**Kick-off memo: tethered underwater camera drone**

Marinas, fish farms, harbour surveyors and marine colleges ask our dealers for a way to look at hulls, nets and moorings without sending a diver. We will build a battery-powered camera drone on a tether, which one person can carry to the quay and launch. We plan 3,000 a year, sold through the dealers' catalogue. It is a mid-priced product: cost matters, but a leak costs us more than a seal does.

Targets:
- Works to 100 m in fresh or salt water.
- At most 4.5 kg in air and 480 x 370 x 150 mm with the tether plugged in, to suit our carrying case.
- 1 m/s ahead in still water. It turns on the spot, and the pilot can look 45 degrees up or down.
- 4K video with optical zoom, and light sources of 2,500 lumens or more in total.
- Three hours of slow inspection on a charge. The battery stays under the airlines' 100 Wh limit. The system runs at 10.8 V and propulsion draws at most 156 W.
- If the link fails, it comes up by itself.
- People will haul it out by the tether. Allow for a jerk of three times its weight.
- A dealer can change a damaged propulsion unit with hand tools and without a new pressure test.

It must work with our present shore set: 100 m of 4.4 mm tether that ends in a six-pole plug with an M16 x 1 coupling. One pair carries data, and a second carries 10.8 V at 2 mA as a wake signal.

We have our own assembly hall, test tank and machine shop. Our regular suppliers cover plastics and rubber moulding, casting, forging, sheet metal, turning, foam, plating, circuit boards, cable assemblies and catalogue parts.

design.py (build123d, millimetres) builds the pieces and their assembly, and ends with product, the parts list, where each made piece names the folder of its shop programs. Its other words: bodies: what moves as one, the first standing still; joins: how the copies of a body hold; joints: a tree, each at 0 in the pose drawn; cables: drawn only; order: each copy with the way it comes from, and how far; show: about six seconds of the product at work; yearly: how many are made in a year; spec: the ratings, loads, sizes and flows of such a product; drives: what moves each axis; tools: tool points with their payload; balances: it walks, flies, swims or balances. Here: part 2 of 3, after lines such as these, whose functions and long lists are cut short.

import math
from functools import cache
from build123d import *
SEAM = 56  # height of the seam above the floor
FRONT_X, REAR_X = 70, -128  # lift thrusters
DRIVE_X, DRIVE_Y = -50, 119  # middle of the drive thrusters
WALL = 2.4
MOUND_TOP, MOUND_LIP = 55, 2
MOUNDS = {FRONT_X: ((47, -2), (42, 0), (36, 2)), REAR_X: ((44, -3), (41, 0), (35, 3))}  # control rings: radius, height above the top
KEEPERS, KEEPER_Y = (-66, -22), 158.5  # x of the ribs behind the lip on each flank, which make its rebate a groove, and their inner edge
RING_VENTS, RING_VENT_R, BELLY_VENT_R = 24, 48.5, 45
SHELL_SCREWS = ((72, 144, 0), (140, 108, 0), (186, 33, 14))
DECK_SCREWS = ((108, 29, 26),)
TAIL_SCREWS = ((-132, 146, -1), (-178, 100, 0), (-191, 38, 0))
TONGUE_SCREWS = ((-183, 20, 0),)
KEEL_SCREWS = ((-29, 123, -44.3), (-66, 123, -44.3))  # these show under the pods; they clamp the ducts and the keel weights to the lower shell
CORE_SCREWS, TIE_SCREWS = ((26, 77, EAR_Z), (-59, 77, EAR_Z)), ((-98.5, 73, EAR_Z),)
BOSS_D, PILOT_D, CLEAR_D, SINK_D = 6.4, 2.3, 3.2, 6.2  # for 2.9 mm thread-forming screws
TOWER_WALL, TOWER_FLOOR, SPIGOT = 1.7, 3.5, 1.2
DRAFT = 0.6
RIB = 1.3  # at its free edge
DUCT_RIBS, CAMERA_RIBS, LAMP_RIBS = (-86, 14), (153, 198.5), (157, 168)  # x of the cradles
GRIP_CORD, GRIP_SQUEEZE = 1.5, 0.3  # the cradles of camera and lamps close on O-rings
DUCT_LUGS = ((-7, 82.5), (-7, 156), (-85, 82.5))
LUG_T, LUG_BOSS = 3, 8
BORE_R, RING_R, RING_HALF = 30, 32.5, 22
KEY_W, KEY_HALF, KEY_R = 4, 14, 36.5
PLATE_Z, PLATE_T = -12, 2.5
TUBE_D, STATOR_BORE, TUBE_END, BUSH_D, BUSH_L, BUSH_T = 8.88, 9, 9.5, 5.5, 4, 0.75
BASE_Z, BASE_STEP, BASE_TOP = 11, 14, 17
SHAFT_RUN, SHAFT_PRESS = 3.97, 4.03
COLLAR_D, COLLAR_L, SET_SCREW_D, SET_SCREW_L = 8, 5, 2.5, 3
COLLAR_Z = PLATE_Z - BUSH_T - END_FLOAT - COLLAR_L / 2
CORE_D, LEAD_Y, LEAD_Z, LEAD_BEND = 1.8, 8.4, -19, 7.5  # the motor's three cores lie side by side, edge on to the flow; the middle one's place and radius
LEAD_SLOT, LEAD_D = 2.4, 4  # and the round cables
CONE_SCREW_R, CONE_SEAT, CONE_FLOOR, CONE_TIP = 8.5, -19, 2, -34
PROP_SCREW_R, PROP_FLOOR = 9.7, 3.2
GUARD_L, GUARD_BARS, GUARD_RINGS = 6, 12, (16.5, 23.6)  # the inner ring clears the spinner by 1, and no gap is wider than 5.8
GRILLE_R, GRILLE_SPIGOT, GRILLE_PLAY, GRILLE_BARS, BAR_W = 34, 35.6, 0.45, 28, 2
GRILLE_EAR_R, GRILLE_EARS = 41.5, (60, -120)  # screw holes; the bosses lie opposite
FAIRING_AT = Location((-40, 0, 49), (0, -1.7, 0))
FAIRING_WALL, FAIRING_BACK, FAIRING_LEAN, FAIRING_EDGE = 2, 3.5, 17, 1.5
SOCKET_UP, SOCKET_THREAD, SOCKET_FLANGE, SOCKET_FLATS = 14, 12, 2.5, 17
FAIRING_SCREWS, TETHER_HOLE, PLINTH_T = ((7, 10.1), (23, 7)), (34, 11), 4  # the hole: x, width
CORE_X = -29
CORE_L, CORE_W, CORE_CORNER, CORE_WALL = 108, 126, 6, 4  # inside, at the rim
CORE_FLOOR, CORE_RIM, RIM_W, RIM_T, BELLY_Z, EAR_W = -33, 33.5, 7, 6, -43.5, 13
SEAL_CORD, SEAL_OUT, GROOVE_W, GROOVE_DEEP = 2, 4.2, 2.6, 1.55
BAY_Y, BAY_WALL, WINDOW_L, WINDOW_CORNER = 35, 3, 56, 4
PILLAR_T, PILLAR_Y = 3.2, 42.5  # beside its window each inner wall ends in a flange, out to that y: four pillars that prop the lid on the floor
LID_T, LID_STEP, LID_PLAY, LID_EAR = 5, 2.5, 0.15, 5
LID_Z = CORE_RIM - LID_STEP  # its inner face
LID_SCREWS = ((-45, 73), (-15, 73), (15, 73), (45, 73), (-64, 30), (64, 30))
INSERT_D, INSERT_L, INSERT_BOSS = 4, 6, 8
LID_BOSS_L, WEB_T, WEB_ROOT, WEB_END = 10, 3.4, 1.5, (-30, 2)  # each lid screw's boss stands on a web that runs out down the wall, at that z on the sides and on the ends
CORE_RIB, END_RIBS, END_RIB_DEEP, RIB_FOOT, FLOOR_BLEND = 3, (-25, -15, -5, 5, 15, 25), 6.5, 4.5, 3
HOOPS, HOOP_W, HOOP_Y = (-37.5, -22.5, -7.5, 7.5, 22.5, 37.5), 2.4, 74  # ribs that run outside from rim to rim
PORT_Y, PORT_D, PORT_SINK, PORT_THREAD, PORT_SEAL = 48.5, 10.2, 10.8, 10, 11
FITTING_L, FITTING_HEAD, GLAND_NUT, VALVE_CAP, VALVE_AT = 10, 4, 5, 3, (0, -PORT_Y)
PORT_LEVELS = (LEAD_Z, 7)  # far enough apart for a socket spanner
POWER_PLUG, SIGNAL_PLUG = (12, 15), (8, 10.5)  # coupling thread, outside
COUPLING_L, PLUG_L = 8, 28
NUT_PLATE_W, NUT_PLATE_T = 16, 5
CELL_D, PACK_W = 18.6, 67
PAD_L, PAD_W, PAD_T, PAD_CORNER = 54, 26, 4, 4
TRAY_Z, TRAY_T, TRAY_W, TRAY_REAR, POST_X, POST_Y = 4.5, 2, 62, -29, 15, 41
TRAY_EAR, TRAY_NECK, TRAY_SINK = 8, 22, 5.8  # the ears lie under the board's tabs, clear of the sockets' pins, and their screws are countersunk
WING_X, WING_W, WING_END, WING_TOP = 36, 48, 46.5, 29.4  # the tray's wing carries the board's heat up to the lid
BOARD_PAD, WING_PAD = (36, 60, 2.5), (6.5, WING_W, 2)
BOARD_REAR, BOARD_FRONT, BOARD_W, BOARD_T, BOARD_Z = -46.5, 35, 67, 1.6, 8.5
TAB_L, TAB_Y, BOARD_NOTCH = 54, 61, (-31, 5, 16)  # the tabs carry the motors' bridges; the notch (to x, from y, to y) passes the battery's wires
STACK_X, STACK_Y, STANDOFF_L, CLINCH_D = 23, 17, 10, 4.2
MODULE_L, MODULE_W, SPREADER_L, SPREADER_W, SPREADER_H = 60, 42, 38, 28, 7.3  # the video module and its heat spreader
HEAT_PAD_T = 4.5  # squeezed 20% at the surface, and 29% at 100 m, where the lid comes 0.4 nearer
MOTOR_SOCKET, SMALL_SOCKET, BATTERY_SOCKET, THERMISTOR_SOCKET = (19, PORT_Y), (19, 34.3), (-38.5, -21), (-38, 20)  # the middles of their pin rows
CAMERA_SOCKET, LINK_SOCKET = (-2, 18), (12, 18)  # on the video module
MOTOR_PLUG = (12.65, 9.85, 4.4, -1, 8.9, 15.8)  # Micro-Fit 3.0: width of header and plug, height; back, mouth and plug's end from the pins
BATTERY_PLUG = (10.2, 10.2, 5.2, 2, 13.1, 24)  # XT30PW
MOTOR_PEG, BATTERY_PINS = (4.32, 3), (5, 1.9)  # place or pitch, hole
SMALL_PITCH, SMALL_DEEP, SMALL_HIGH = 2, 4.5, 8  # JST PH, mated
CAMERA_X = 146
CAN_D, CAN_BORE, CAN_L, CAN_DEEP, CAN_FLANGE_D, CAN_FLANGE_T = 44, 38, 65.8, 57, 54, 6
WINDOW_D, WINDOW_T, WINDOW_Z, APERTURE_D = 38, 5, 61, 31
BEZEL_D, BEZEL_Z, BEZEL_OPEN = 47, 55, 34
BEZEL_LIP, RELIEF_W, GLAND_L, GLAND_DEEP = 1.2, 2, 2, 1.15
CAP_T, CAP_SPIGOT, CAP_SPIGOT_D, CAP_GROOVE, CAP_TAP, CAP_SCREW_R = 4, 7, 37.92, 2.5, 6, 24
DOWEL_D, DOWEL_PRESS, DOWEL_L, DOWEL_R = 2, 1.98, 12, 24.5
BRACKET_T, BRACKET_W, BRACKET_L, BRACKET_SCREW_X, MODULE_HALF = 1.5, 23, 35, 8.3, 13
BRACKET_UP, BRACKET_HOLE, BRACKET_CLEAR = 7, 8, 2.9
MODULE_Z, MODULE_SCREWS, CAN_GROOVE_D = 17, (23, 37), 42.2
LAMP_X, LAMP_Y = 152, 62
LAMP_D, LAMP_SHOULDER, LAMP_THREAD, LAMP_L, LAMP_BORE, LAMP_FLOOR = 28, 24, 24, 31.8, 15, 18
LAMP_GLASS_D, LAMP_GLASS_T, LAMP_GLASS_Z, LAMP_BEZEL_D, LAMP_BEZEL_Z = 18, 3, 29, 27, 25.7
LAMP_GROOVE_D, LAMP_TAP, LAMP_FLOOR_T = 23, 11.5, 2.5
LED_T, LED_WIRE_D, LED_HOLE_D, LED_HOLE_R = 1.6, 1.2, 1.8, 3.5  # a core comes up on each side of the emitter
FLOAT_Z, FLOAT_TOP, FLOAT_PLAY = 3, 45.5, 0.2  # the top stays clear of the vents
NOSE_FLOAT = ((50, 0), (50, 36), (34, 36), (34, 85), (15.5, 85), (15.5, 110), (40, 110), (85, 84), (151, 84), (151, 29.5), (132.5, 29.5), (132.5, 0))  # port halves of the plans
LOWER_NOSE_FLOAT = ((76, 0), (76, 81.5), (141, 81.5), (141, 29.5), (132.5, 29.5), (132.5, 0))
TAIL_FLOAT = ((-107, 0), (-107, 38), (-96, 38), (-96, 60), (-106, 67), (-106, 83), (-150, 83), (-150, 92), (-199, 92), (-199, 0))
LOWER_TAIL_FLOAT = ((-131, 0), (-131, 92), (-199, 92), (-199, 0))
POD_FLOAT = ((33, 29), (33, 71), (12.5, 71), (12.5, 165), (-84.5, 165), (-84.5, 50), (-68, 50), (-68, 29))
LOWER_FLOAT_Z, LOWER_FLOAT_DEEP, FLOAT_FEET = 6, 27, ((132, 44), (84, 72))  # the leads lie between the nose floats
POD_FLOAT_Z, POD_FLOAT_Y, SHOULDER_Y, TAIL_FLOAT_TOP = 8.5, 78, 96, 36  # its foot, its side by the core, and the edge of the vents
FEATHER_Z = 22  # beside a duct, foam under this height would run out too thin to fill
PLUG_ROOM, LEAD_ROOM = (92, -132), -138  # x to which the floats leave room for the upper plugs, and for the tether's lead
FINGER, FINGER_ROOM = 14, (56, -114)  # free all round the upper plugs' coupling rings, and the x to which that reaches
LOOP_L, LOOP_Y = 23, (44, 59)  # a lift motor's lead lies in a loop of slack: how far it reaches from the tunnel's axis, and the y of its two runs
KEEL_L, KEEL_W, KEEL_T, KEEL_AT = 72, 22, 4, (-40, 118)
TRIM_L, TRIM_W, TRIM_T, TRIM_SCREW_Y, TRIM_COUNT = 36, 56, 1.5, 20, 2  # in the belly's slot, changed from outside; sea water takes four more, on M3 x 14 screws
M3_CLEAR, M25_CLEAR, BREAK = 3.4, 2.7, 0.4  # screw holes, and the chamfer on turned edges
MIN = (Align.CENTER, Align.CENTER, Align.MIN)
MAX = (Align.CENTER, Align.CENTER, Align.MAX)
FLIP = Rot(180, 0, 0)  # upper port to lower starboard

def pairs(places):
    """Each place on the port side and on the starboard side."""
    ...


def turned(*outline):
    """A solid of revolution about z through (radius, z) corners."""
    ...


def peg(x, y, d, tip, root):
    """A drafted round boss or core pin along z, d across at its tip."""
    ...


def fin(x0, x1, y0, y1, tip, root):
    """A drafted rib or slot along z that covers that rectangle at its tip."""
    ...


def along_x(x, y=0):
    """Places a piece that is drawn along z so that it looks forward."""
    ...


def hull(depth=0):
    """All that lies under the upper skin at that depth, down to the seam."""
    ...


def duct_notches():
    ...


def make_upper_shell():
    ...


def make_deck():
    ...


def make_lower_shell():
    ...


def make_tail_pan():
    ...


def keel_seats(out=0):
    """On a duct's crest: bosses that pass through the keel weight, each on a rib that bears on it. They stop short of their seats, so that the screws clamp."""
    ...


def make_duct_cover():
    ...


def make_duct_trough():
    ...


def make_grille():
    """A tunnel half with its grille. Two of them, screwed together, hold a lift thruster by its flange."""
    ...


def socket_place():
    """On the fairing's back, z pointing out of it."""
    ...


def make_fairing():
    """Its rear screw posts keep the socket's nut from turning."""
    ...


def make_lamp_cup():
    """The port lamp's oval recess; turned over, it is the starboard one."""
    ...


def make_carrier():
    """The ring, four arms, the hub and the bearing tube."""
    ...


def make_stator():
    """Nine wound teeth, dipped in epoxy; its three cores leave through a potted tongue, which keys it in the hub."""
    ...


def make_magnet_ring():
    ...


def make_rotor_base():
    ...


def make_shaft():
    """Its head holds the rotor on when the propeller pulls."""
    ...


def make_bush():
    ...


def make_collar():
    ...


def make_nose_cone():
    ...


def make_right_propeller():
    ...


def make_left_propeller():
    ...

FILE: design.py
def make_guard():
    """One at each end keeps stones and fingers out of a drive thruster. Going astern, the front one's deep bars take the swirl out of the jet, and so most of the motor's reaction"""
    with BuildPart() as guard:
        add(turned((BORE_R, 0), (RING_R - 0.1, 0), (RING_R - 0.2, GUARD_L), (BORE_R + 0.2, GUARD_L)))
        with BuildSketch():
            for r in GUARD_RINGS:
                Circle(r + 0.7)
                Circle(r - 0.7, mode=Mode.SUBTRACT)
            with PolarLocations(RING_R + 0.5, 2, 90):
                Rectangle(3, KEY_W)
        extrude(amount=3)
        with PolarLocations(0, GUARD_BARS):
            add(fin(GUARD_RINGS[0], BORE_R + 1, -0.6, 0.6, GUARD_L, 0))
    return guard.part


# ---------------------------------------------------------------- dry core

def core_plan(out):
    """The outline of the core's mouth, grown by out."""
    with BuildSketch() as plan:
        RectangleRounded(CORE_L + 2 * out, CORE_W + 2 * out, CORE_CORNER + out)
    return plan.sketch


def port(end, side, z):
    """A cable port on the outside of the front (1) or rear (-1) wall, z pointing out; the wall leans by its draft."""
    return Pos(end * (CORE_L / 2 + CORE_WALL), side * PORT_Y, CORE_RIM) * Rot(0, end * DRAFT, 0) * Pos(0, 0, z - CORE_RIM) * Rot(0, end * 90, 0)


PORTS = [(end, side, z) for z in PORT_LEVELS for end, side in ((1, 1), (1, -1), (-1, -1), (-1, 1))]
POSTS = pairs([(-POST_X, POST_Y), (POST_X, POST_Y)])
STACK = pairs([(-STACK_X, STACK_Y), (STACK_X, STACK_Y)])
TRIM_BOSSES = pairs([(0, TRIM_SCREW_Y)])


def end_ribs():
    """Inside the end walls. They run out into the floor, and slope away from the lid, which sags at depth."""
    wall, tip = CORE_L / 2, CORE_L / 2 - END_RIB_DEEP
    foot = tip - (LID_Z - CORE_FLOOR) * math.tan(math.radians(DRAFT))
    with BuildPart() as ribs:
        with BuildSketch(Plane.XZ):
            Polygon((wall + 1, CORE_FLOOR - 1), (wall + 1, LID_Z), (wall, LID_Z), (tip, LID_Z - 2), (foot, CORE_FLOOR + RIB_FOOT), (foot - RIB_FOOT - 1, CORE_FLOOR - 1), align=None)
            mirror(about=Plane.YZ)
        extrude(amount=BAY_Y, both=True)
        add(Compound([fin(-wall - 2, wall + 2, y - CORE_RIB / 2, y + CORE_RIB / 2, LID_Z + 1, CORE_FLOOR - 2) for y in END_RIBS]), mode=Mode.INTERSECT)
    return ribs.part


def bay_window():
    """Through both inner walls, for the tray and the main board."""
    with BuildPart() as window:
        add(fin(-WINDOW_L / 2, WINDOW_L / 2, -PILLAR_Y - 2, PILLAR_Y + 2, TRAY_Z, LID_Z))
        fillet(window.edges().group_by(Axis.Z)[0].filter_by(Axis.Y), WINDOW_CORNER)
    return window.part


def pillars():
    """The flanges on the inner walls, on each side of their windows."""
    edge = WINDOW_L / 2 + 0.4
    return [fin(end * edge, end * (edge + PILLAR_T), side * (BAY_Y + 1), side * PILLAR_Y, LID_Z + 1, CORE_FLOOR - 1) for end in (1, -1) for side in (1, -1)]


def boss_web(x, y):
    """Under a lid screw's boss: a web with rounded roots, which runs out into the wall. It is drawn on the wall's outside, with y pointing out."""
    on_side = abs(y) > CORE_W / 2
    wall, reach = (CORE_W / 2 + CORE_WALL, abs(y)) if on_side else (CORE_L / 2 + CORE_WALL, abs(x))
    high, end = reach - wall + INSERT_BOSS / 2 - 1, WEB_END[not on_side] - CORE_RIM
    with BuildPart() as web:
        with BuildSketch() as section:
            Rectangle(WEB_T + 6 * WEB_ROOT, CORE_WALL, align=(Align.CENTER, Align.MAX))
            Rectangle(WEB_T, high + 1, align=(Align.CENTER, Align.MIN))
            fillet([v for v in section.vertices() if abs(v.Y) < 0.01 and abs(v.X) < WEB_T / 2 + 0.01], WEB_ROOT)
        extrude(amount=end, taper=DRAFT)
        with BuildSketch(Plane.YZ):
            Polygon((-1, 0), (high, 0), (high - 0.2, -LID_BOSS_L), (-1, end), align=None)
        extrude(amount=WEB_T / 2 + WEB_ROOT + 0.5, both=True, mode=Mode.INTERSECT)
    foot, turn = ((x, math.copysign(wall, y)), 180 * (y < 0)) if on_side else ((math.copysign(wall, x), y), math.copysign(90, -x))
    return Pos(*foot, CORE_RIM) * Rot(0, 0, turn) * web.part


def core_room():
    """The dry room: a bay for the cells between two walls, and a bay for the leads on each side."""
    with BuildPart() as room:
        with BuildSketch(Plane.XY.offset(LID_Z)):
            add(core_plan(0))
            with Locations(*pairs([(0, BAY_Y + BAY_WALL / 2)])):
                Rectangle(CORE_L + 2, BAY_WALL, mode=Mode.SUBTRACT)
        extrude(amount=CORE_FLOOR - LID_Z, taper=DRAFT)
        fillet([edge for edge in room.edges().group_by(Axis.Z)[0] if abs(edge.center().Y) > BAY_Y + 2], FLOOR_BLEND)
        add([end_ribs(), *pillars()], mode=Mode.SUBTRACT)
        add(bay_window())
        extrude(Pos(0, 0, LID_Z) * core_plan(0), amount=LID_STEP)
    return room.part


def core_moulding():
    """A tub for 10 bar outside, proved at 15. Hoops brace its sides and floor without a break; keel ribs carry the ribs of its ends on under the floor."""
    bottom = CORE_FLOOR - CORE_WALL
    with BuildPart() as core:
        for out, deep in ((CORE_WALL, CORE_RIM - bottom), (RIM_W, RIM_T)):
            extrude(Pos(0, 0, CORE_RIM) * core_plan(out), amount=-deep, taper=DRAFT)
        for x in HOOPS:
            add(fin(x - HOOP_W / 2, x + HOOP_W / 2, -HOOP_Y, HOOP_Y, BELLY_Z, CORE_RIM))
        for y in (*END_RIBS, *(side * (BAY_Y + BAY_WALL / 2) for side in (1, -1))):
            add(fin(-CORE_L / 2 - CORE_WALL + 1, CORE_L / 2 + CORE_WALL - 1, y - CORE_RIB / 2, y + CORE_RIB / 2, BELLY_Z, bottom + 1))
        add([peg(x, y, INSERT_BOSS, BELLY_Z, bottom + 1) for x, y in TRIM_BOSSES])
        for x, y in pairs(LID_SCREWS):
            add([peg(x, y, INSERT_BOSS, CORE_RIM - LID_BOSS_L, CORE_RIM), boss_web(x, y)])
        for x, y, z in pairs(CORE_SCREWS + TIE_SCREWS):
            tip, root = Vector(x - CORE_X, y), Vector(max(x - CORE_X, CORE_CORNER - CORE_L / 2), y * 0.8)
            with BuildSketch(Plane.XY.offset(z)):
                SlotCenterPoint((tip + root) / 2, tip, EAR_W)
            extrude(amount=CORE_RIM - z)
            add(peg(x - CORE_X, y, BOSS_D, z - SPIGOT, z + 1))
            with Locations((x - CORE_X, y, z)):
                Cylinder(CLEAR_D / 2, 10, mode=Mode.SUBTRACT)
        add(core_room(), mode=Mode.SUBTRACT)
        add([peg(x, y, INSERT_BOSS, TRAY_Z, CORE_FLOOR - 1) for x, y in POSTS])
        add([peg(x, y, INSERT_D, TRAY_Z - INSERT_L - 5, BELLY_Z) for x, y in POSTS], mode=Mode.SUBTRACT)
        with Locations(*[(x, y, CORE_RIM) for x, y in pairs(LID_SCREWS)], *[(x, y, TRAY_Z) for x, y in POSTS]):
            Cylinder(INSERT_D / 2, INSERT_L + 1.5, align=MAX, mode=Mode.SUBTRACT)
        with Locations(*[(x, y, BELLY_Z) for x, y in TRIM_BOSSES]):
            Cylinder(INSERT_D / 2, bottom - BELLY_Z, align=MIN, mode=Mode.SUBTRACT)
        with BuildSketch(Plane.XY.offset(CORE_RIM)):
            add(core_plan(SEAL_OUT + GROOVE_W / 2))
            add(core_plan(SEAL_OUT - GROOVE_W / 2), mode=Mode.SUBTRACT)
        extrude(amount=-GROOVE_DEEP, mode=Mode.SUBTRACT)
    return core.part


def make_core():
    with BuildPart() as core:
        add(core_moulding())
        with Locations(*(port(*p) for p in PORTS)):
            CounterSinkHole(PORT_D / 2, PORT_SINK / 2, CORE_WALL + 1, 90)
    return core.part


def lid_plan():
    with BuildSketch() as plan:
        add(core_plan(RIM_W))
        with Locations(*pairs(LID_SCREWS)):
            Circle(LID_EAR)
        fillet([v for v in plan.vertices() if any(v.Y != y and abs(math.dist((v.X, v.Y), (x, y)) - LID_EAR) < 0.01 for x, y in pairs(LID_SCREWS))], 2.5)
    return plan.sketch


def make_lid():
    """Closes the core and passes the boards' heat to the water. At depth it bears on the inner walls and their pillars, and the outer walls lean on its spigot."""
    with BuildPart() as lid:
        extrude(Pos(0, 0, LID_STEP) * lid_plan(), amount=LID_T - LID_STEP)
        extrude(core_plan(-LID_PLAY), amount=LID_STEP)
        chamfer(lid.edges().group_by(Axis.Z)[0], BREAK)
        with Locations(*pairs(LID_SCREWS)):
            Hole(M3_CLEAR / 2)
        with Locations((*VALVE_AT, LID_T)):
            CounterSinkHole(PORT_THREAD / 2, PORT_SINK / 2, LID_T, 90)
    return lid.part


def make_lid_seal():
    path = core_plan(SEAL_OUT).wire()
    with BuildPart() as seal:
        with BuildSketch(Plane(origin=path @ 0, z_dir=path % 0)):
            Circle(SEAL_CORD / 2)
        sweep(path=path)
    return seal.part


NUT_PLATE_HOLES = [(z - sum(PORT_LEVELS) / 2, 0) for z in PORT_LEVELS]


def nut_plate_plan():
    with BuildSketch() as plan:
        RectangleRounded(PORT_LEVELS[1] - PORT_LEVELS[0] + NUT_PLATE_W + 2, NUT_PLATE_W, 3)
    return plan.sketch


def make_nut_plate():
    """One tapped strip in place of a nut behind each port."""
    with BuildPart() as plate:
        extrude(nut_plate_plan(), amount=NUT_PLATE_T)
        with Locations(*NUT_PLATE_HOLES):
            Hole(PORT_THREAD / 2)
    return plate.part


def port_fitting(collar, d=PORT_THREAD):
    """An M10 x 1 bulkhead fitting with an O-ring under its head, which bears on z = 0."""
    with BuildPart() as fitting:
        add(turned((0, -FITTING_L), (PORT_THREAD / 2 - 0.5, -FITTING_L), (PORT_THREAD / 2, 0.5 - FITTING_L), (PORT_THREAD / 2, 0), (0, 0)))
        with BuildSketch():
            RegularPolygon(8, 6, major_radius=False, rotation=30)
        extrude(amount=FITTING_HEAD)
        Cylinder(d / 2, FITTING_HEAD + collar, align=MIN)
        with BuildSketch():
            Circle(PORT_SEAL / 2 + GLAND_L)
            Circle(PORT_SEAL / 2, mode=Mode.SUBTRACT)
        extrude(amount=GLAND_DEEP, mode=Mode.SUBTRACT)
    return fitting.part


def make_penetrator():
    """Its gland nut seals and grips the cable. Drawn as one solid"""
    with BuildPart() as penetrator:
        add(port_fitting(1))
        with BuildSketch(Plane.XY.offset(FITTING_HEAD + 1)):
            RegularPolygon(6, 6, major_radius=False, rotation=30)
        extrude(amount=GLAND_NUT - 1)
        Hole(LEAD_D / 2)
    return penetrator.part


def bulkhead(coupling, _):
    """A keyed underwater socket. Its potted pigtail ends in crimped contacts, which pass the port and click into their housing inside."""
    with BuildPart() as socket:
        add(port_fitting(COUPLING_L, coupling))
        with BuildSketch(Plane.XY.offset(FITTING_HEAD + COUPLING_L)):
            Circle(coupling / 2 - 1.2)
            with Locations((coupling / 2 - 1.2, 0)):
                Rectangle(1.6, 1.2, mode=Mode.SUBTRACT)
        extrude(amount=1 - COUPLING_L, mode=Mode.SUBTRACT)
    return socket.part


def lead_plug(coupling, d):
    """A lead's plug with its fluted coupling ring, drawn about its socket."""
    r, mouth, floor, end = d / 2, FITTING_HEAD + 1, FITTING_HEAD + COUPLING_L, FITTING_HEAD + PLUG_L
    with BuildPart() as plug:
        add(turned((coupling / 2, mouth), (r, mouth), (r, floor + 3), (r - 1, floor + 4), (r - 1, end - 8), (r - 2.2, end), (0, end), (0, floor), (coupling / 2, floor)))
        with Locations((0, 0, mouth + 1)), PolarLocations(r + 0.4, 12):
            Cylinder(0.8, COUPLING_L, align=MIN, mode=Mode.SUBTRACT)
    return plug.part


def make_relief_valve():
    """Lets the gas of a failing cell out at 0.5 bar; with its cap off it is the port for the vacuum test."""
    with BuildPart() as valve:
        add(port_fitting(VALVE_CAP, 13))
        with Locations((0, 0, FITTING_HEAD + VALVE_CAP)), PolarLocations(4, 4):
            Hole(1, 2)
        with Locations((0, 0, -FITTING_L)):
            Cylinder(2.5, FITTING_L - 2, align=MIN, mode=Mode.SUBTRACT)
    return valve.part


def make_depth_sensor():
    with BuildPart() as sensor:
        add(port_fitting(3))
        with Locations((0, 0, FITTING_HEAD + 3)):
            Hole(3.5 / 2, 2)
    return sensor.part


def make_battery():
    """Nine 18650 cells in two nested layers and the protection board on one shoulder, as their sleeve spans them."""
    lower, upper = CELL_D / 2, CELL_D / 2 + CELL_D * math.sin(math.radians(60))
    with BuildPart() as pack:
        with BuildSketch(Plane.XZ):
            Polygon((-2 * CELL_D, lower), (2 * CELL_D, lower), (1.5 * CELL_D, upper), (-2 * CELL_D, upper), align=None)
            offset(amount=CELL_D / 2)
        extrude(amount=PACK_W / 2, both=True)
    return pack.part


def make_battery_pad():
    with BuildPart() as pad:
        with BuildSketch():
            RectangleRounded(PAD_L, PAD_W, PAD_CORNER)
        extrude(amount=-PAD_T)
    return pad.part


def tray_plan():
    """What stays flat, up to the wing's bend."""
    front = WING_X - TRAY_T
    with BuildSketch() as plan:
        with Locations(((TRAY_REAR + front) / 2, 0)):
            Rectangle(front - TRAY_REAR, TRAY_W)
        Rectangle(TRAY_NECK, 2 * POST_Y)
        with GridLocations(0, 2 * POST_Y, 1, 2):
            SlotCenterToCenter(2 * POST_X, TRAY_EAR)
    return plan.sketch


def make_tray():
    """Holds the cells down, carries the boards, and leads the main board's heat up its wing to the lid."""
    t, top, start = TRAY_T, WING_TOP - TRAY_Z, WING_X - TRAY_T
    with BuildPart() as tray:
        extrude(tray_plan(), amount=t)
        with BuildSketch(Plane.XZ) as wing:
            Polygon((start - 1, 0), (WING_X + t, 0), (WING_X + t, top - t), (WING_END, top - t), (WING_END, top), (WING_X, top), (WING_X, t), (start - 1, t), align=None)
            for radius, corners in ((t, ((WING_X, t), (WING_X + t, top - t))), (2 * t, ((WING_X + t, 0), (WING_X, top)))):
                fillet([v for v in wing.vertices() if any(math.dist((v.X, v.Y), corner) < 0.01 for corner in corners)], radius)
        extrude(amount=WING_W / 2, both=True)
        with Locations(*[(x, y, t) for x, y in POSTS]):
            CounterSinkHole(M3_CLEAR / 2, TRAY_SINK / 2, t, 90)
        with Locations(*STACK):
            Hole(CLINCH_D / 2)
    return tray.part


def board_plan():
    notch_x, notch_from, notch_to = BOARD_NOTCH
    with BuildSketch() as plan:
        with Locations(((BOARD_REAR + BOARD_FRONT) / 2, 0)):
            Rectangle(BOARD_FRONT - BOARD_REAR, BOARD_W)
        Rectangle(TAB_L, 2 * TAB_Y)
        with Locations((notch_x, notch_from)):
            Rectangle(20, notch_to - notch_from, align=(Align.MAX, Align.MIN), mode=Mode.SUBTRACT)
        fillet(plan.vertices(), 2)
    return plan.sketch


def make_main_board():
    with BuildPart() as board:
        extrude(board_plan(), amount=BOARD_T)
        with Locations(*STACK):
            Hole(CLEAR_D / 2)
        with GridLocations(2 * (MOTOR_SOCKET[0] + MOTOR_PEG[0]), 2 * MOTOR_SOCKET[1], 2, 2):
            Hole(MOTOR_PEG[1] / 2)
        with Locations(BATTERY_SOCKET), GridLocations(BATTERY_PINS[0], 0, 2, 1):
            Hole(BATTERY_PINS[1] / 2)
    return board.part


def side_socket(wide, plug, high, back, mouth, end):
    """A side-entry header about its row of pins, with its keyed plug in it; the wires leave toward +y."""
    with BuildPart() as part:
        for across, y0, y1, z in ((wide, back, mouth, high), (plug, mouth, end, high), (plug / 3, mouth - 3, end - 1, high + 1.6)):
            with Locations((0, (y0 + y1) / 2)):
                Box(across, y1 - y0, z, align=MIN)
    return part.part


def upright_socket(poles):
    """A top-entry header with its keyed plug in it."""
    with BuildPart() as part:
        Box(SMALL_PITCH * (poles + 1), SMALL_DEEP, SMALL_HIGH - 2, align=MIN)
        Box(SMALL_PITCH * (poles + 1) - 1, SMALL_DEEP - 1, SMALL_HIGH, align=MIN)
    return part.part


def make_video_module():
    with BuildPart() as module:
        with BuildSketch():
            RectangleRounded(MODULE_L, MODULE_W, 2)
            with Locations(*STACK):
                Circle(3.2 / 2, mode=Mode.SUBTRACT)
        extrude(amount=BOARD_T)
        Box(SPREADER_L, SPREADER_W, SPREADER_H, align=MIN)
        with Locations((*CAMERA_SOCKET, BOARD_T)):
            Box(12, 5, 4, align=MIN)
        with Locations((*LINK_SOCKET, BOARD_T)):
            Box(9, 5, 4, align=MIN)
        with GridLocations(20, 0, 2, 1):
            Box(14, 14, 1.5, align=MAX)
    return module.part


def gap_pad(*sizes):
    with BuildPart() as pad:
        Box(*sizes, align=MIN)
    return pad.part


# ---------------------------------------------------------------- camera and lamps

def bezel_outlines(d, thread, opening, low, glass_top):
    """A ring that screws over a window, turned by a rubber cup on its face: its outside and its inside, each from the open end."""
    top = glass_top + BEZEL_LIP
    outer = [(d / 2, low), (d / 2, top - 0.8), (d / 2 - 0.8, top)]
    inner = [(thread / 2 + 0.3, low), (thread / 2, low + 0.3), (thread / 2, glass_top - RELIEF_W), (thread / 2 + 0.1, glass_top - RELIEF_W), (thread / 2 + 0.1, glass_top), (opening / 2, glass_top), (opening / 2, top)]
    return outer, inner


def window_seat(glass_d, seat, mouth, bore):
    """From the mouth inward: the O-ring's gland, the window's pocket and its shoulder."""
    gland, pocket = glass_d / 2 + GLAND_DEEP, glass_d / 2 + 0.05
    return [(gland + 0.2, mouth), (gland, mouth - 0.3), (gland, mouth - GLAND_L), (pocket, mouth - GLAND_L), (pocket, seat), (bore / 2, seat)]


def thread_end(d, shoulder, mouth):
    """A fine thread on the outside, from its relief to its chamfer."""
    return [(d / 2 - 0.8, shoulder), (d / 2 - 0.8, shoulder + RELIEF_W), (d / 2, shoulder + RELIEF_W), (d / 2, mouth - 0.6), (d / 2 - 0.6, mouth)]


def can_room():
    """From the rear: a lead-in for the cap's O-ring, and the bore."""
    return [(CAN_BORE / 2 + 0.5, 0), (CAN_BORE / 2, 1.4), (CAN_BORE / 2, CAN_DEEP), (APERTURE_D / 2, CAN_DEEP)]


def grip_grooves(ribs, rear):
    """From and to, along a can or lamp whose rear is at that x: the grooves for the O-rings that its cradles close on."""
    return [(x - rear - GLAND_L / 2, x - rear + GLAND_L / 2) for x in ribs]


def grooved(outside, root, grooves):
    return [corner for a, b in grooves for corner in ((outside / 2, a), (root / 2, a), (root / 2, b), (outside / 2, b))]


def make_camera_can():
    r, flange = CAN_D / 2, CAN_FLANGE_D / 2
    with BuildPart() as can:
        add(turned((flange - BREAK, 0), (flange, BREAK), (flange, CAN_FLANGE_T), *grooved(CAN_D, CAN_GROOVE_D, grip_grooves(CAMERA_RIBS, CAMERA_X))[1:], (r, BEZEL_Z),
                   *thread_end(CAN_D, BEZEL_Z, CAN_L), *window_seat(WINDOW_D, WINDOW_Z, CAN_L, APERTURE_D), *can_room()[::-1]))
        with PolarLocations(CAP_SCREW_R, 4, 45):
            Cylinder(2.5 / 2, CAN_FLANGE_T, align=MIN, mode=Mode.SUBTRACT)
        with Locations((DOWEL_R, 0)):
            Cylinder(DOWEL_PRESS / 2, CAN_FLANGE_T, align=MIN, mode=Mode.SUBTRACT)
    return can.part


def port_mouth(z, bore=PORT_THREAD):
    """From the sealing face at z inward: the countersink of a bulkhead fitting's M10 x 1 thread."""
    return [(PORT_SINK / 2, z), (bore / 2, z + (PORT_SINK - bore) / 2)]


def make_camera_cap():
    flange, spigot, groove = CAN_FLANGE_D / 2, CAP_SPIGOT_D / 2, CAN_BORE / 2 - GLAND_DEEP
    with BuildPart() as cap:
        add(turned(*port_mouth(-CAP_T)[::-1], (flange - BREAK, -CAP_T), (flange, BREAK - CAP_T), (flange, 0), (spigot, 0), (spigot, CAP_GROOVE), (groove, CAP_GROOVE), (groove, CAP_GROOVE + GLAND_L),
                   (spigot, CAP_GROOVE + GLAND_L), (spigot, CAP_SPIGOT - 0.6), (spigot - 0.6, CAP_SPIGOT), (PORT_THREAD / 2, CAP_SPIGOT)))
        with PolarLocations(CAP_SCREW_R, 4, 45):
            Hole(M25_CLEAR / 2)
        with Locations((DOWEL_R, 0)):
            Hole(DOWEL_D / 2 + 0.05)
        with Locations((0, 0, CAP_SPIGOT)), PolarLocations(BRACKET_SCREW_X, 2):
            Hole(2.5 / 2, CAP_TAP)
    return cap.part


def make_camera_bezel():
    outer, inner = bezel_outlines(BEZEL_D, CAN_D, BEZEL_OPEN, BEZEL_Z + 0.2, WINDOW_Z + WINDOW_T)
    with BuildPart() as bezel:
        add(turned(*outer, *inner[::-1]))
    return bezel.part


def make_camera_bracket():
    """Its foot lies on the cap, z = 0, and its shelf carries the camera."""
    t, shelf = BRACKET_T, -MODULE_HALF
    with BuildPart() as bracket:
        with BuildSketch(Plane.YZ) as side:
            Polygon((BRACKET_UP, 0), (BRACKET_UP, t), (shelf, t), (shelf, BRACKET_L), (shelf - t, BRACKET_L), (shelf - t, 0), align=None)
            fillet([v for v in side.vertices() if (v.X, v.Y) == (shelf, t)], t)
            fillet([v for v in side.vertices() if (v.X, v.Y) == (shelf - t, 0)], 2 * t)
        extrude(amount=BRACKET_W / 2, both=True)
        Hole(BRACKET_HOLE / 2, t + 1)
        with PolarLocations(BRACKET_SCREW_X, 2):
            Hole(BRACKET_CLEAR / 2, t + 1)
        with Locations(*[Pos(0, shelf, z - CAP_SPIGOT) * Rot(90, 0, 0) for z in MODULE_SCREWS]):
            Hole(BRACKET_CLEAR / 2, t + 1)
    return bracket.part


def make_camera():
    front, barrel = WINDOW_Z - 0.5, CAP_SPIGOT + BRACKET_L + 1
    with BuildPart() as camera:
        with BuildSketch(Plane.XY.offset(MODULE_Z)):
            RectangleRounded(2 * MODULE_HALF, 2 * MODULE_HALF, 3)
        extrude(amount=barrel - MODULE_Z)
        add(turned((0, barrel), (14, barrel), (14, CAN_DEEP - 1), (11, CAN_DEEP - 1), (11, front), (9.5, front), (8, front - 1.5), (4, front - 0.4), (0, front)))
        with Locations(*[Pos(0, -MODULE_HALF, z) * Rot(90, 0, 0) for z in MODULE_SCREWS]):
            Hole(2.5 / 2, 6)
    return camera.part


def disc(d, t):
    with BuildPart() as part:
        Cylinder(d / 2, t, align=MIN)
        chamfer(part.edges().filter_by(GeomType.CIRCLE), 0.3)
    return part.part


def make_lamp_body():
    """The emitter stands on a solid floor; the lead's cores part in the room behind it."""
    r, core, room = LAMP_D / 2, PORT_THREAD / 2 - 0.5, LAMP_FLOOR - LAMP_FLOOR_T
    with BuildPart() as body:
        add(turned((0, room), (core, room), (core, LAMP_TAP), (PORT_THREAD / 2, LAMP_TAP), *port_mouth(0)[::-1], (r - BREAK, 0), (r, BREAK),
                   *grooved(LAMP_D, LAMP_GROOVE_D, grip_grooves(LAMP_RIBS, LAMP_X)), (r, LAMP_SHOULDER), *thread_end(LAMP_THREAD, LAMP_SHOULDER, LAMP_L),
                   *window_seat(LAMP_GLASS_D, LAMP_GLASS_Z, LAMP_L, LAMP_BORE), (LAMP_BORE / 2, LAMP_FLOOR), (0, LAMP_FLOOR)))
        with Locations((0, 0, LAMP_FLOOR)), PolarLocations(LED_HOLE_R, 2):
            Hole(LED_HOLE_D / 2, LAMP_FLOOR_T)
    return body.part


def make_lamp_bezel():
    outer, inner = bezel_outlines(LAMP_BEZEL_D, LAMP_THREAD, LAMP_BORE + 1, LAMP_BEZEL_Z, LAMP_GLASS_Z + LAMP_GLASS_T)
    with BuildPart() as bezel:
        add(turned(*outer, *inner[::-1]))
    return bezel.part


def make_led():
    """The cores pass through its board and are soldered to the pads beside the holes."""
    with BuildPart() as led:
        Cylinder(7, LED_T, align=MIN)
        Box(5, 5, 2.4, align=MIN)
        with PolarLocations(LED_HOLE_R, 2):
            Hole(LED_HOLE_D / 2)
    return led.part


def make_lamp_lens():
    high = LAMP_GLASS_Z - LAMP_FLOOR - LED_T - 0.1
    with BuildPart() as lens:
        add(turned((0, 2), (3.7, 2), (3.7, 0), (4.7, 0), (6.6, high / 2), (LAMP_BORE / 2 - 0.1, high - 1), (LAMP_BORE / 2 - 0.1, high), (0, high)))
        Box(LAMP_BORE, 3, 1.6, align=MIN, mode=Mode.SUBTRACT)
    return lens.part


# ---------------------------------------------------------------- floats

def float_plan(corners, tunnel, posts):
    """A block's outline from its port half, clear of a lift tunnel with its ears and of the screw posts."""
    with BuildSketch() as plan:
        Polygon(*corners, *[(x, -y) for x, y in corners[-2:0:-1]], align=None)
        with Locations((tunnel, 0)):
            Circle(GRILLE_R + 4, mode=Mode.SUBTRACT)
            for way in (1, -1):
                with PolarLocations(GRILLE_EAR_R - 1, 2, way * GRILLE_EARS[0]):
                    Circle(5.5, mode=Mode.SUBTRACT)
        with Locations(*[(x, y) for x, y, *_ in pairs(posts)]):
            Circle(5.6, mode=Mode.SUBTRACT)
    return plan.sketch


def plug_rooms(to, d, high, inboard=GRILLE_R + 1):
    """Under a float, from the core to that x: room over the upper ports, open toward the tunnel."""
    return [fin(CORE_X, to, side * inboard, side * (PORT_Y + d / 2), high, -1) for side in (1, -1)]


def finger_rooms(to, plug):
    """Under a float: room to grip and turn the coupling rings of the upper plugs."""
    return plug_rooms(to, plug[1] + 2 * FINGER, PORT_LEVELS[1] + plug[1] / 2 + FINGER, GRILLE_R - 10)


def nose_loop_room():
    """In the lower nose float, to starboard: a pocket for the loop of the front motor's lead."""
    return fin(FRONT_X, FRONT_X + LOOP_L + 3, GRILLE_R - 10, LOOP_Y[1] + 3, 5 - LEAD_Z, -1)


def tail_loop_room():
    """The lower tail float's port corner, which makes way for the loop of the rear motor's lead."""
    return fin(REAR_X, REAR_X - LOOP_L - 3, 10 - GRILLE_R, -DRIVE_Y, MOUND_TOP, -1)

def nose_float_rooms():
    """For the ducts, the plugs and the lamps' penetrators."""
    glands = [along_x(LAMP_X - FITTING_HEAD - GLAND_NUT - 1, y) * Rot(0, 0, -90) * Solid.make_cylinder(10, 20) for y in (LAMP_Y, -LAMP_Y)]
    feathers = [fin(CORE_X, NOSE_FLOAT[2][0], side * POD_FLOAT_Y, side * DRIVE_Y, FEATHER_Z, -1) for side in (1, -1)]
    plugs = plug_rooms(PLUG_ROOM[0], POWER_PLUG[1] + 1, PORT_LEVELS[1] + POWER_PLUG[1] / 2 + FLOAT_PLAY)
    return duct_notches() + plugs + finger_rooms(FINGER_ROOM[0], POWER_PLUG) + glands + feathers


def make_upper_nose_float():
    with BuildPart() as foam:
        extrude(Pos(0, 0, FLOAT_Z) * float_plan(NOSE_FLOAT, FRONT_X, DECK_SCREWS), amount=MOUND_TOP - FLOAT_Z, dir=(0, 0, 1))
        add(hull(WALL + FLOAT_PLAY), mode=Mode.INTERSECT)
        add([*nose_float_rooms(), peg(FRONT_X, 0, 2 * RING_VENT_R + 6, FLOAT_TOP, MOUND_TOP + 5)], mode=Mode.SUBTRACT)
    return foam.part


def make_lower_nose_float():
    """A slab that lies between the flanks; its feet reach up to the upper float."""
    with BuildPart() as foam:
        extrude(Pos(0, 0, LOWER_FLOAT_Z) * float_plan(LOWER_NOSE_FLOAT, FRONT_X, DECK_SCREWS), amount=LOWER_FLOAT_DEEP, dir=(0, 0, 1))
        add(hull(WALL + FLOAT_PLAY), mode=Mode.INTERSECT)
        with Locations(*[(x, y, LOWER_FLOAT_Z) for x, y in pairs(FLOAT_FEET)]):
            Cone(4, 6, LOWER_FLOAT_Z + FLOAT_Z, align=MAX)
        add(nose_loop_room(), mode=Mode.SUBTRACT)
    return foam.part


def tail_float(corners):
    """Fills half of the tail, from the seam to the skin."""
    with BuildPart() as foam:
        extrude(float_plan(corners, REAR_X, TAIL_SCREWS + TONGUE_SCREWS), amount=TAIL_FLOAT_TOP, dir=(0, 0, 1))
        add(hull(WALL + FLOAT_PLAY), mode=Mode.INTERSECT)
    return foam.part


def tail_float_rooms():
    """For the tether's plug and lead, which lie to starboard. The channels on the port side keep the vehicle level."""
    plugs = plug_rooms(PLUG_ROOM[1], SIGNAL_PLUG[1] + 1, PORT_LEVELS[1] + SIGNAL_PLUG[1] / 2 + 1)
    return plugs + finger_rooms(FINGER_ROOM[1], SIGNAL_PLUG)[1:] + plug_rooms(LEAD_ROOM, LEAD_D + 1, FLOAT_TOP, PORT_Y - (LEAD_D + 1) / 2)


def make_upper_tail_float():
    with BuildPart() as foam:
        add(tail_float(TAIL_FLOAT))
        add(tail_float_rooms(), mode=Mode.SUBTRACT)
    return foam.part


def make_lower_tail_float():
    with BuildPart() as foam:
        add(tail_float(LOWER_TAIL_FLOAT))
        add(tail_loop_room(), mode=Mode.SUBTRACT)
    return foam.part


def pod_float_rooms():
    """For the duct with its keel seats, the flank's ribs, and the core with its ear."""
    top, (x, y, _) = LID_Z + LID_T + FLOAT_PLAY, CORE_SCREWS[1]
    return [duct_notches()[0], *keel_seats(0.4), fin(-100, 40, 0, POD_FLOAT_Y, top, 0), peg(x, y, EAR_W + 1, top, 0),
            fin(x - EAR_W / 2 - 1, x + EAR_W / 2 + 1, y, DRIVE_Y, FEATHER_Z, 0), *(fin(rib - RIB, rib + RIB, DRIVE_Y, 170, FEATHER_Z, 0) for rib in KEEPERS)]


@cache
def make_pod_float():
    """A saddle on the port duct, with a wing over the side of the lid. The lid's middle stays wet, to be cooled."""
    with BuildPart() as foam:
        with BuildSketch(Plane.XY.offset(POD_FLOAT_Z)):
            Polygon(*POD_FLOAT, align=None)
            with Locations(*[(CORE_X + x, y) for x, y in LID_SCREWS], *[(x, y) for x, y, _ in (CORE_SCREWS[1], *KEEL_SCREWS)]):
                Circle(INSERT_BOSS / 2, mode=Mode.SUBTRACT)
            with Locations((CORE_X + VALVE_AT[0], -VALVE_AT[1])):
                Circle(10.5, mode=Mode.SUBTRACT)
        extrude(amount=MOUND_TOP - POD_FLOAT_Z)
        add(hull(WALL + FLOAT_PLAY), mode=Mode.INTERSECT)
        add([*pod_float_rooms(), fin(-100, 40, 0, SHOULDER_Y, FLOAT_TOP, MOUND_TOP)], mode=Mode.SUBTRACT)
    return foam.part


def make_starboard_pod_float():
    with BuildPart() as foam:
        mirror(make_pod_float(), Plane.XZ)
    return foam.part


def keel_plan():
    with BuildSketch() as plan:
        RectangleRounded(KEEL_L, KEEL_W, 3)
        with Locations(*[(x - KEEL_AT[0], y - KEEL_AT[1]) for x, y, _ in KEEL_SCREWS]):
            Circle(BOSS_D / 2 + 0.3, mode=Mode.SUBTRACT)
    return plan.sketch


def make_keel_weight():
    with BuildPart() as weight:
        extrude(keel_plan(), amount=KEEL_T)
    return weight.part


def trim_plan():
    with BuildSketch() as plan:
        RectangleRounded(TRIM_L, TRIM_W, 3)
        with Locations(*TRIM_BOSSES):
            Circle(M3_CLEAR / 2, mode=Mode.SUBTRACT)
    return plan.sketch


def make_trim_weight():
    with BuildPart() as weight:
        extrude(trim_plan(), amount=TRIM_T)
    return weight.part


# ---------------------------------------------------------------- tether connector and standard parts

def make_tether_socket():
    """An M16 x 1 shell outside, flats for a spanner, and an M12 x 1 tail through the wall."""
    with BuildPart() as part:
        add(turned((0, -FAIRING_BACK - 5), (SOCKET_THREAD / 2, -FAIRING_BACK - 5), (SOCKET_THREAD / 2, 0), (8, 0), (8, 13), (5.5, 13), (5.5, 5), (0, 5)))
        with BuildSketch():
            Circle(SOCKET_FLATS / 2 + 1)
            Rectangle(SOCKET_FLATS + 3, SOCKET_FLATS, mode=Mode.INTERSECT)
        extrude(amount=SOCKET_FLANGE)
        with Locations((0, 0, 5)), PolarLocations(3.2, 6):
            Cylinder(0.5, 5, align=MIN)
    return part.part


def make_socket_nut():
    with BuildPart() as nut:
        with BuildSketch():
            RegularPolygon(7, 6, major_radius=False)
            Circle(SOCKET_THREAD / 2, mode=Mode.SUBTRACT)
        extrude(amount=-3)
    return nut.part


def make_tether_plug():
    """A ribbed coupling ring, a gland nut and a stepped barrel that takes the tether."""
    with BuildPart() as plug:
        add(turned((8, 3), (10.4, 3), (11, 3.6), (11, 14.4), (10.4, 15), (10.4, 16), (11.4, 17), (11.4, 22), (10.6, 23), (9.2, 23), (9.2, 27), (8.4, 28), (8.4, 29), (7.4, 30), (6.2, 30), (6.2, 43),
                   (5.6, 43.6), (4.2, 43.6), (4.2, 36), (0, 36), (0, 13), (8, 13)))
        with Locations((0, 0, 4)), PolarLocations(11.2, 36):
            Cylinder(0.6, 9, align=MIN, mode=Mode.SUBTRACT)
    return plug.part


def pan_screw(d, length, head_d, head_h, point):
    with BuildPart() as screw:
        add(turned((0, -length), (d / 2 - point * d / 2, -length), (d / 2, -length + point * d), (d / 2, 0), (head_d / 2, 0), (head_d / 2, head_h * 0.55), (head_d / 3, head_h), (0, head_h)))
        with Locations((0, 0, head_h)), PolarLocations(0, 2, 0, 180):
            Box(head_d * 0.52, d * 0.2, head_h * 0.55, align=MAX, mode=Mode.SUBTRACT)
    return screw.part


def sunk_screw(d, length, head_d):
    """Its origin is the middle of the head's top."""
    with BuildPart() as screw:
        add(turned((0, -length), (d / 2 - 0.3, -length), (d / 2, 0.3 - length), (d / 2, (d - head_d) / 2), (head_d / 2, 0), (0, 0)))
        with PolarLocations(0, 2, 0, 180):
            Box(head_d * 0.52, d * 0.2, d * 0.4, align=MAX, mode=Mode.SUBTRACT)
    return screw.part


def cap_screw(d, length, head_d, key):
    with BuildPart() as screw:
        add(turned((0, -length), (d / 2 - 0.3, -length), (d / 2, 0.3 - length), (d / 2, 0), (head_d / 2, 0), (head_d / 2, d - 0.25), (head_d / 2 - 0.25, d), (0, d)))
        with BuildSketch(Plane.XY.offset(d)):
            RegularPolygon(key / 2, 6, major_radius=False)
        extrude(amount=-0.55 * d, mode=Mode.SUBTRACT)
    return screw.part


def make_set_screw():
    with BuildPart() as screw:
        add(turned((0, -SET_SCREW_L), (SET_SCREW_D / 2 - 0.3, -SET_SCREW_L), (SET_SCREW_D / 2, 0.3 - SET_SCREW_L), (SET_SCREW_D / 2, 0), (0, 0)))
        with BuildSketch():
            RegularPolygon(1.3 / 2, 6, major_radius=False)
        extrude(amount=-1.2, mode=Mode.SUBTRACT)
    return screw.part


def make_insert():
    with BuildPart() as insert:
        Cylinder(INSERT_D / 2, INSERT_L, align=MAX)
        Hole(3 / 2)
    return insert.part


def make_clinch_standoff():
    with BuildPart() as standoff:
        Cylinder(CLINCH_D / 2, BOARD_Z - TRAY_Z, align=MIN)
        Hole(3 / 2)
    return standoff.part


def make_standoff():
    with BuildPart() as standoff:
        with BuildSketch():
            RegularPolygon(5.5 / 2, 6, major_radius=False)
        extrude(amount=STANDOFF_L)
        Cylinder(3 / 2, 6, align=MAX)
        with Locations((0, 0, STANDOFF_L)):
            Hole(3 / 2, 7)
    return standoff.part


def o_ring(bore, cord):
    with BuildPart() as ring:
        Torus((bore + cord) / 2, cord / 2)
    return ring.part


# ---------------------------------------------------------------- places

LEVEL = Pos(0, 0, SEAM)
HALVES = (LEVEL, LEVEL * FLIP)
THRUSTERS = {  # z along the shaft toward the spinner, y toward the lead
    "port": Plane((DRIVE_X, DRIVE_Y, SEAM), (0, 0, -1), (-1, 0, 0)),
    "starboard": Plane((DRIVE_X, -DRIVE_Y, SEAM), (0, 0, 1), (-1, 0, 0)),
    "front": Plane((FRONT_X, 0, SEAM), (-1, 0, 0), (0, 0, 1)),
    "rear": Plane((REAR_X, 0, SEAM), (1, 0, 0), (0, 0, 1)),
}
MOTORS = [plane.location for plane in THRUSTERS.values()]
GRILLES = [Pos(x, 0) * half for x in MOUNDS for half in HALVES]
CORE = Pos(CORE_X, 0, SEAM)
CAMERA = LEVEL * along_x(CAMERA_X)
LAMPS = [half * along_x(LAMP_X, LAMP_Y) for half in HALVES]
SOCKET = LEVEL * FAIRING_AT * socket_place()
*MOTOR_PORTS, CAMERA_PORT, LAMP_PORT, TETHER_PORT, DEPTH_PORT = [CORE * port(*p) for p in PORTS]  # the motors': port, front, starboard, rear
POWER_PORTS, SIGNAL_PORTS = [*MOTOR_PORTS, LAMP_PORT], [CAMERA_PORT, TETHER_PORT]
PENETRATORS = [CAMERA * Pos(0, 0, -CAP_T) * FLIP] + [lamp * FLIP for lamp in LAMPS]
VALVE = CORE * Pos(*VALVE_AT, LID_Z + LID_T)
FITTINGS = [*PENETRATORS, *POWER_PORTS, *SIGNAL_PORTS, DEPTH_PORT, VALVE]
NUT_PLATES = [CORE * port(end, side, sum(PORT_LEVELS) / 2) * Pos(0, 0, -CORE_WALL - NUT_PLATE_T) for end, side, _ in PORTS[:4]]
KEELS = [LEVEL * Pos(*KEEL_AT, KEEL_SCREWS[0][2]), LEVEL * Pos(KEEL_AT[0], -KEEL_AT[1], KEEL_SCREWS[0][2] + KEEL_T) * FLIP]
BOARD_TOP = BOARD_Z + BOARD_T
MODULE_AT = BOARD_TOP + STANDOFF_L


def ring_of(r, count, z, start=0):
    return [Pos(0, 0, z) * Pos(place.position) for place in PolarLocations(r, count, start)]


def from_below(screws):
    return [LEVEL * Pos(x, y, z - TOWER_FLOOR) * FLIP for x, y, z in pairs(screws)]


def on_board(at, *corners):
    """That place on the main board, in each of those corners: (1, 1) is front and port."""
    return [CORE * Pos(end * at[0], side * at[1], BOARD_TOP) for end, side in corners]


if __name__ == "__main__":
    duct_cover, duct_trough, grille, lamp_cup = make_duct_cover(), make_duct_trough(), make_grille(), make_lamp_cup()
    carrier, stator, magnet_ring, rotor_base, shaft = make_carrier(), make_stator(), make_magnet_ring(), make_rotor_base(), make_shaft()
    bush, collar, set_screw, nose_cone, guard = make_bush(), make_collar(), make_set_screw(), make_nose_cone(), make_guard()
    right_propeller, left_propeller = make_right_propeller(), make_left_propeller()
    keel_weight, trim_weight = make_keel_weight(), make_trim_weight()
    nut_plate, penetrator, port_seal = make_nut_plate(), make_penetrator(), o_ring(PORT_SEAL, 1.5)
    power_bulkhead, power_plug, signal_bulkhead, signal_plug = bulkhead(*POWER_PLUG), lead_plug(*POWER_PLUG), bulkhead(*SIGNAL_PLUG), lead_plug(*SIGNAL_PLUG)
    insert, clinch_standoff, standoff = make_insert(), make_clinch_standoff(), make_standoff()
    motor_socket, small_socket, link_socket = side_socket(*MOTOR_PLUG), upright_socket(4), upright_socket(6)
    camera_grip, lamp_grip = o_ring(CAN_GROOVE_D, GRIP_CORD), o_ring(LAMP_GROOVE_D, GRIP_CORD)
    lamp_body, lamp_bezel, led, lamp_lens = make_lamp_body(), make_lamp_bezel(), make_led(), make_lamp_lens()
    lamp_glass, lamp_seal = disc(LAMP_GLASS_D, LAMP_GLASS_T), o_ring(LAMP_GLASS_D - 0.5, 1.5)
    shell_screw, long_screw, cone_screw = pan_screw(2.9, 9.5, 5.5, 2.4, 0.8), pan_screw(2.9, 13, 5.5, 2.4, 0.8), pan_screw(2.2, 9.5, 4.2, 1.8, 0.8)
    board_screw, trim_screw, bracket_screw = pan_screw(3, 6, 5.6, 2.4, 0.12), pan_screw(3, 8, 5.6, 2.4, 0.12), pan_screw(2.5, 6, 5, 2.1, 0.12)
    lid_screw, small_screw, tray_screw = cap_screw(3, 8, 5.5, 2.5), cap_screw(2.5, 8, 4.5, 2), sunk_screw(3, 8, TRAY_SINK)

    assembly = Compound(children=[
        LEVEL * FLIP * make_lower_shell(),  # Lower shell-1
        LEVEL * make_upper_shell(),  # Upper shell-1
        LEVEL * make_deck(),  # Deck-1
        LEVEL * FLIP * make_tail_pan(),  # Tail pan-1
        *[place * shell_screw for place in from_below(SHELL_SCREWS + DECK_SCREWS + TAIL_SCREWS + TONGUE_SCREWS + KEEL_SCREWS)],  # Shell screw
        *[place * long_screw for place in from_below(CORE_SCREWS + TIE_SCREWS)],  # Core screw
        LEVEL * make_upper_nose_float(),  # Upper nose float-1
        LEVEL * FLIP * make_lower_nose_float(),  # Lower nose float-1
        LEVEL * make_upper_tail_float(),  # Upper tail float-1
        LEVEL * FLIP * make_lower_tail_float(),  # Lower tail float-1
        LEVEL * make_pod_float(),  # Pod float-1
        LEVEL * make_starboard_pod_float(),  # Starboard pod float-1
        *[place * keel_weight for place in KEELS],  # Keel weight

        LEVEL * FAIRING_AT * make_fairing(),  # Fairing-1
        *[LEVEL * FAIRING_AT * Pos(x, y, -PLINTH_T) * FLIP * long_screw for x, y in pairs(FAIRING_SCREWS)],  # Fairing screw
        SOCKET * make_tether_socket(),  # Tether socket-1
        SOCKET * Pos(0, 0, -FAIRING_BACK) * make_socket_nut(),  # Socket nut-1
        SOCKET * make_tether_plug(),  # Tether plug-1

        *[half * duct_cover for half in HALVES],  # Duct cover
        *[half * duct_trough for half in (LEVEL * FLIP, LEVEL)],  # Duct trough
        *[half * Pos(x, y, LUG_T) * shell_screw for half in HALVES for x, y in DUCT_LUGS],  # Duct screw
        *[motor * end * guard for end in (Pos(0, 0, -RING_HALF) * FLIP, Pos(0, 0, RING_HALF)) for motor in MOTORS[:2]],  # Guard
        *[place * grille for place in GRILLES],  # Grille
        *[place * ear * shell_screw for place in GRILLES for ear in ring_of(GRILLE_EAR_R, 2, LUG_T, GRILLE_EARS[0])],  # Grille screw

        *[motor * carrier for motor in MOTORS],  # Carrier
        *[motor * stator for motor in MOTORS],  # Stator
        *[motor * Pos(0, 0, TUBE_END) * bush for motor in MOTORS],  # Upper bush
        *[motor * Pos(0, 0, PLATE_Z) * FLIP * bush for motor in MOTORS],  # Lower bush
        *[motor * magnet_ring for motor in MOTORS],  # Magnet ring
        *[motor * rotor_base for motor in MOTORS],  # Rotor base
        *[motor * shaft for motor in MOTORS],  # Shaft
        *[motor * Pos(0, 0, COLLAR_Z) * collar for motor in MOTORS],  # Collar
        *[motor * Pos(0, -SHAFT_RUN / 2 - SET_SCREW_L, COLLAR_Z) * Rot(90, 0, 0) * set_screw for motor in MOTORS],  # Set screw
        *[motor * nose_cone for motor in MOTORS],  # Nose cone
        *[motor * place * FLIP * cone_screw for motor in MOTORS for place in ring_of(CONE_SCREW_R, 2, CONE_SEAT - CONE_FLOOR)],  # Cone screw
        *[motor * right_propeller for motor in MOTORS[::2]],  # Right propeller
        *[motor * left_propeller for motor in MOTORS[1::2]],  # Left propeller
        *[motor * place * small_screw for motor in MOTORS for place in ring_of(PROP_SCREW_R, 2, BASE_TOP + PROP_FLOOR)],  # Propeller screw

        CORE * make_core(),  # Core-1
        *[CORE * Pos(0, 0, BELLY_Z - (k + 1) * TRIM_T) * trim_weight for k in range(TRIM_COUNT)],  # Trim weight
        *[CORE * Pos(x, y, BELLY_Z - TRIM_COUNT * TRIM_T) * FLIP * trim_screw for x, y in TRIM_BOSSES],  # Trim screw
        *[CORE * Pos(x, y, BELLY_Z) * FLIP * insert for x, y in TRIM_BOSSES],  # Trim insert
        *[CORE * Pos(x, y, CORE_RIM) * insert for x, y in pairs(LID_SCREWS)],  # Lid insert
        *[CORE * Pos(x, y, TRAY_Z) * insert for x, y in POSTS],  # Tray insert
        *[place * nut_plate for place in NUT_PLATES],  # Nut plate
        *[place * power_bulkhead for place in POWER_PORTS],  # Power bulkhead
        *[place * power_plug for place in POWER_PORTS],  # Power plug
        *[place * signal_bulkhead for place in SIGNAL_PORTS],  # Signal bulkhead
        *[place * signal_plug for place in SIGNAL_PORTS],  # Signal plug
        *[place * penetrator for place in PENETRATORS],  # Penetrator
        DEPTH_PORT * make_depth_sensor(),  # Depth sensor-1
        VALVE * make_relief_valve(),  # Relief valve-1
        *[place * Pos(0, 0, GLAND_DEEP / 2) * port_seal for place in FITTINGS],  # Port seal
        CORE * Pos(0, 0, CORE_FLOOR) * make_battery(),  # Battery-1
        CORE * Pos(0, 0, TRAY_Z) * make_battery_pad(),  # Battery pad-1
        CORE * Pos(0, 0, TRAY_Z) * make_tray(),  # Tray-1
        *[CORE * Pos(x, y, TRAY_Z + TRAY_T) * tray_screw for x, y in POSTS],  # Tray screw
        *[CORE * Pos(x, y, TRAY_Z) * clinch_standoff for x, y in STACK],  # Clinch standoff
        CORE * Pos(0, 0, TRAY_Z + TRAY_T) * gap_pad(*BOARD_PAD),  # Board pad-1
        CORE * Pos(WING_END - WING_PAD[0] / 2, 0, WING_TOP) * gap_pad(*WING_PAD),  # Wing pad-1
        CORE * Pos(0, 0, BOARD_Z) * make_main_board(),  # Main board-1
        *[place * Rot(0, 0, -90 * end) * motor_socket for end, side, _ in PORTS[:4] for place in on_board(MOTOR_SOCKET, (end, side))],  # Motor socket
        *[place * small_socket for place in on_board(SMALL_SOCKET, (1, -1), (-1, 1))],  # Small socket
        *[place * link_socket for place in on_board(SMALL_SOCKET, (1, 1), (-1, -1))],  # Link socket
        CORE * Pos(*BATTERY_SOCKET, BOARD_TOP) * side_socket(*BATTERY_PLUG),  # Battery socket-1
        CORE * Pos(*THERMISTOR_SOCKET, BOARD_TOP) * upright_socket(2),  # Thermistor socket-1
        *[CORE * Pos(x, y, BOARD_TOP) * standoff for x, y in STACK],  # Standoff
        CORE * Pos(0, 0, MODULE_AT) * make_video_module(),  # Video module-1
        *[CORE * Pos(x, y, MODULE_AT + BOARD_T) * board_screw for x, y in STACK],  # Module screw
        CORE * Pos(0, 0, MODULE_AT + SPREADER_H) * gap_pad(SPREADER_L, SPREADER_W, HEAT_PAD_T),  # Heat pad-1
        CORE * Pos(0, 0, CORE_RIM - GROOVE_DEEP + SEAL_CORD / 2) * make_lid_seal(),  # Lid seal-1
        CORE * Pos(0, 0, LID_Z) * make_lid(),  # Lid-1
        *[CORE * Pos(x, y, LID_Z + LID_T) * lid_screw for x, y in pairs(LID_SCREWS)],  # Lid screw

        CAMERA * make_camera_can(),  # Camera can-1
        CAMERA * Pos(0, 0, WINDOW_Z) * disc(WINDOW_D, WINDOW_T),  # Camera window-1
        CAMERA * Pos(0, 0, CAN_L - GLAND_L / 2) * o_ring(WINDOW_D - 0.5, 1.5),  # Window seal-1
        *[LEVEL * along_x(x) * camera_grip for x in CAMERA_RIBS],  # Camera grip
        CAMERA * make_camera_bezel(),  # Camera bezel-1
        CAMERA * Pos(DOWEL_R, 0, 1 - CAP_T) * disc(DOWEL_D, DOWEL_L),  # Dowel-1
        CAMERA * make_camera_cap(),  # Camera cap-1
        CAMERA * Pos(0, 0, CAP_GROOVE + GLAND_L / 2) * o_ring(CAN_BORE - 2.5, 1.5),  # Cap seal-1
        *[CAMERA * place * FLIP * small_screw for place in ring_of(CAP_SCREW_R, 4, -CAP_T, 45)],  # Cap screw
        CAMERA * Pos(0, 0, CAP_SPIGOT) * make_camera_bracket(),  # Camera bracket-1
        *[CAMERA * place * bracket_screw for place in ring_of(BRACKET_SCREW_X, 2, CAP_SPIGOT + BRACKET_T)],  # Bracket screw
        CAMERA * make_camera(),  # Camera-1
        *[CAMERA * Pos(0, -MODULE_HALF - BRACKET_T, z) * Rot(90, 0, 0) * bracket_screw for z in MODULE_SCREWS],  # Camera screw

        *[lamp * lamp_body for lamp in LAMPS],  # Lamp body
        *[half * along_x(x, LAMP_Y) * lamp_grip for half in HALVES for x in LAMP_RIBS],  # Lamp grip
        *[lamp * Pos(0, 0, LAMP_FLOOR) * led for lamp in LAMPS],  # LED
        *[lamp * Pos(0, 0, LAMP_FLOOR + LED_T) * lamp_lens for lamp in LAMPS],  # Lamp lens
        *[lamp * Pos(0, 0, LAMP_GLASS_Z) * lamp_glass for lamp in LAMPS],  # Lamp glass
        *[lamp * Pos(0, 0, LAMP_L - GLAND_L / 2) * lamp_seal for lamp in LAMPS],  # Lamp seal
        *[half * lamp_cup for half in HALVES],  # Lamp cup
        *[lamp * lamp_bezel for lamp in LAMPS],  # Lamp bezel
    ])


# ---------------------------------------------------------------- product

UP, DOWN, AHEAD, ASTERN, PORT = (0, 0, 1), (0, 0, -1), (1, 0, 0), (-1, 0, 0), (0, 1, 0)
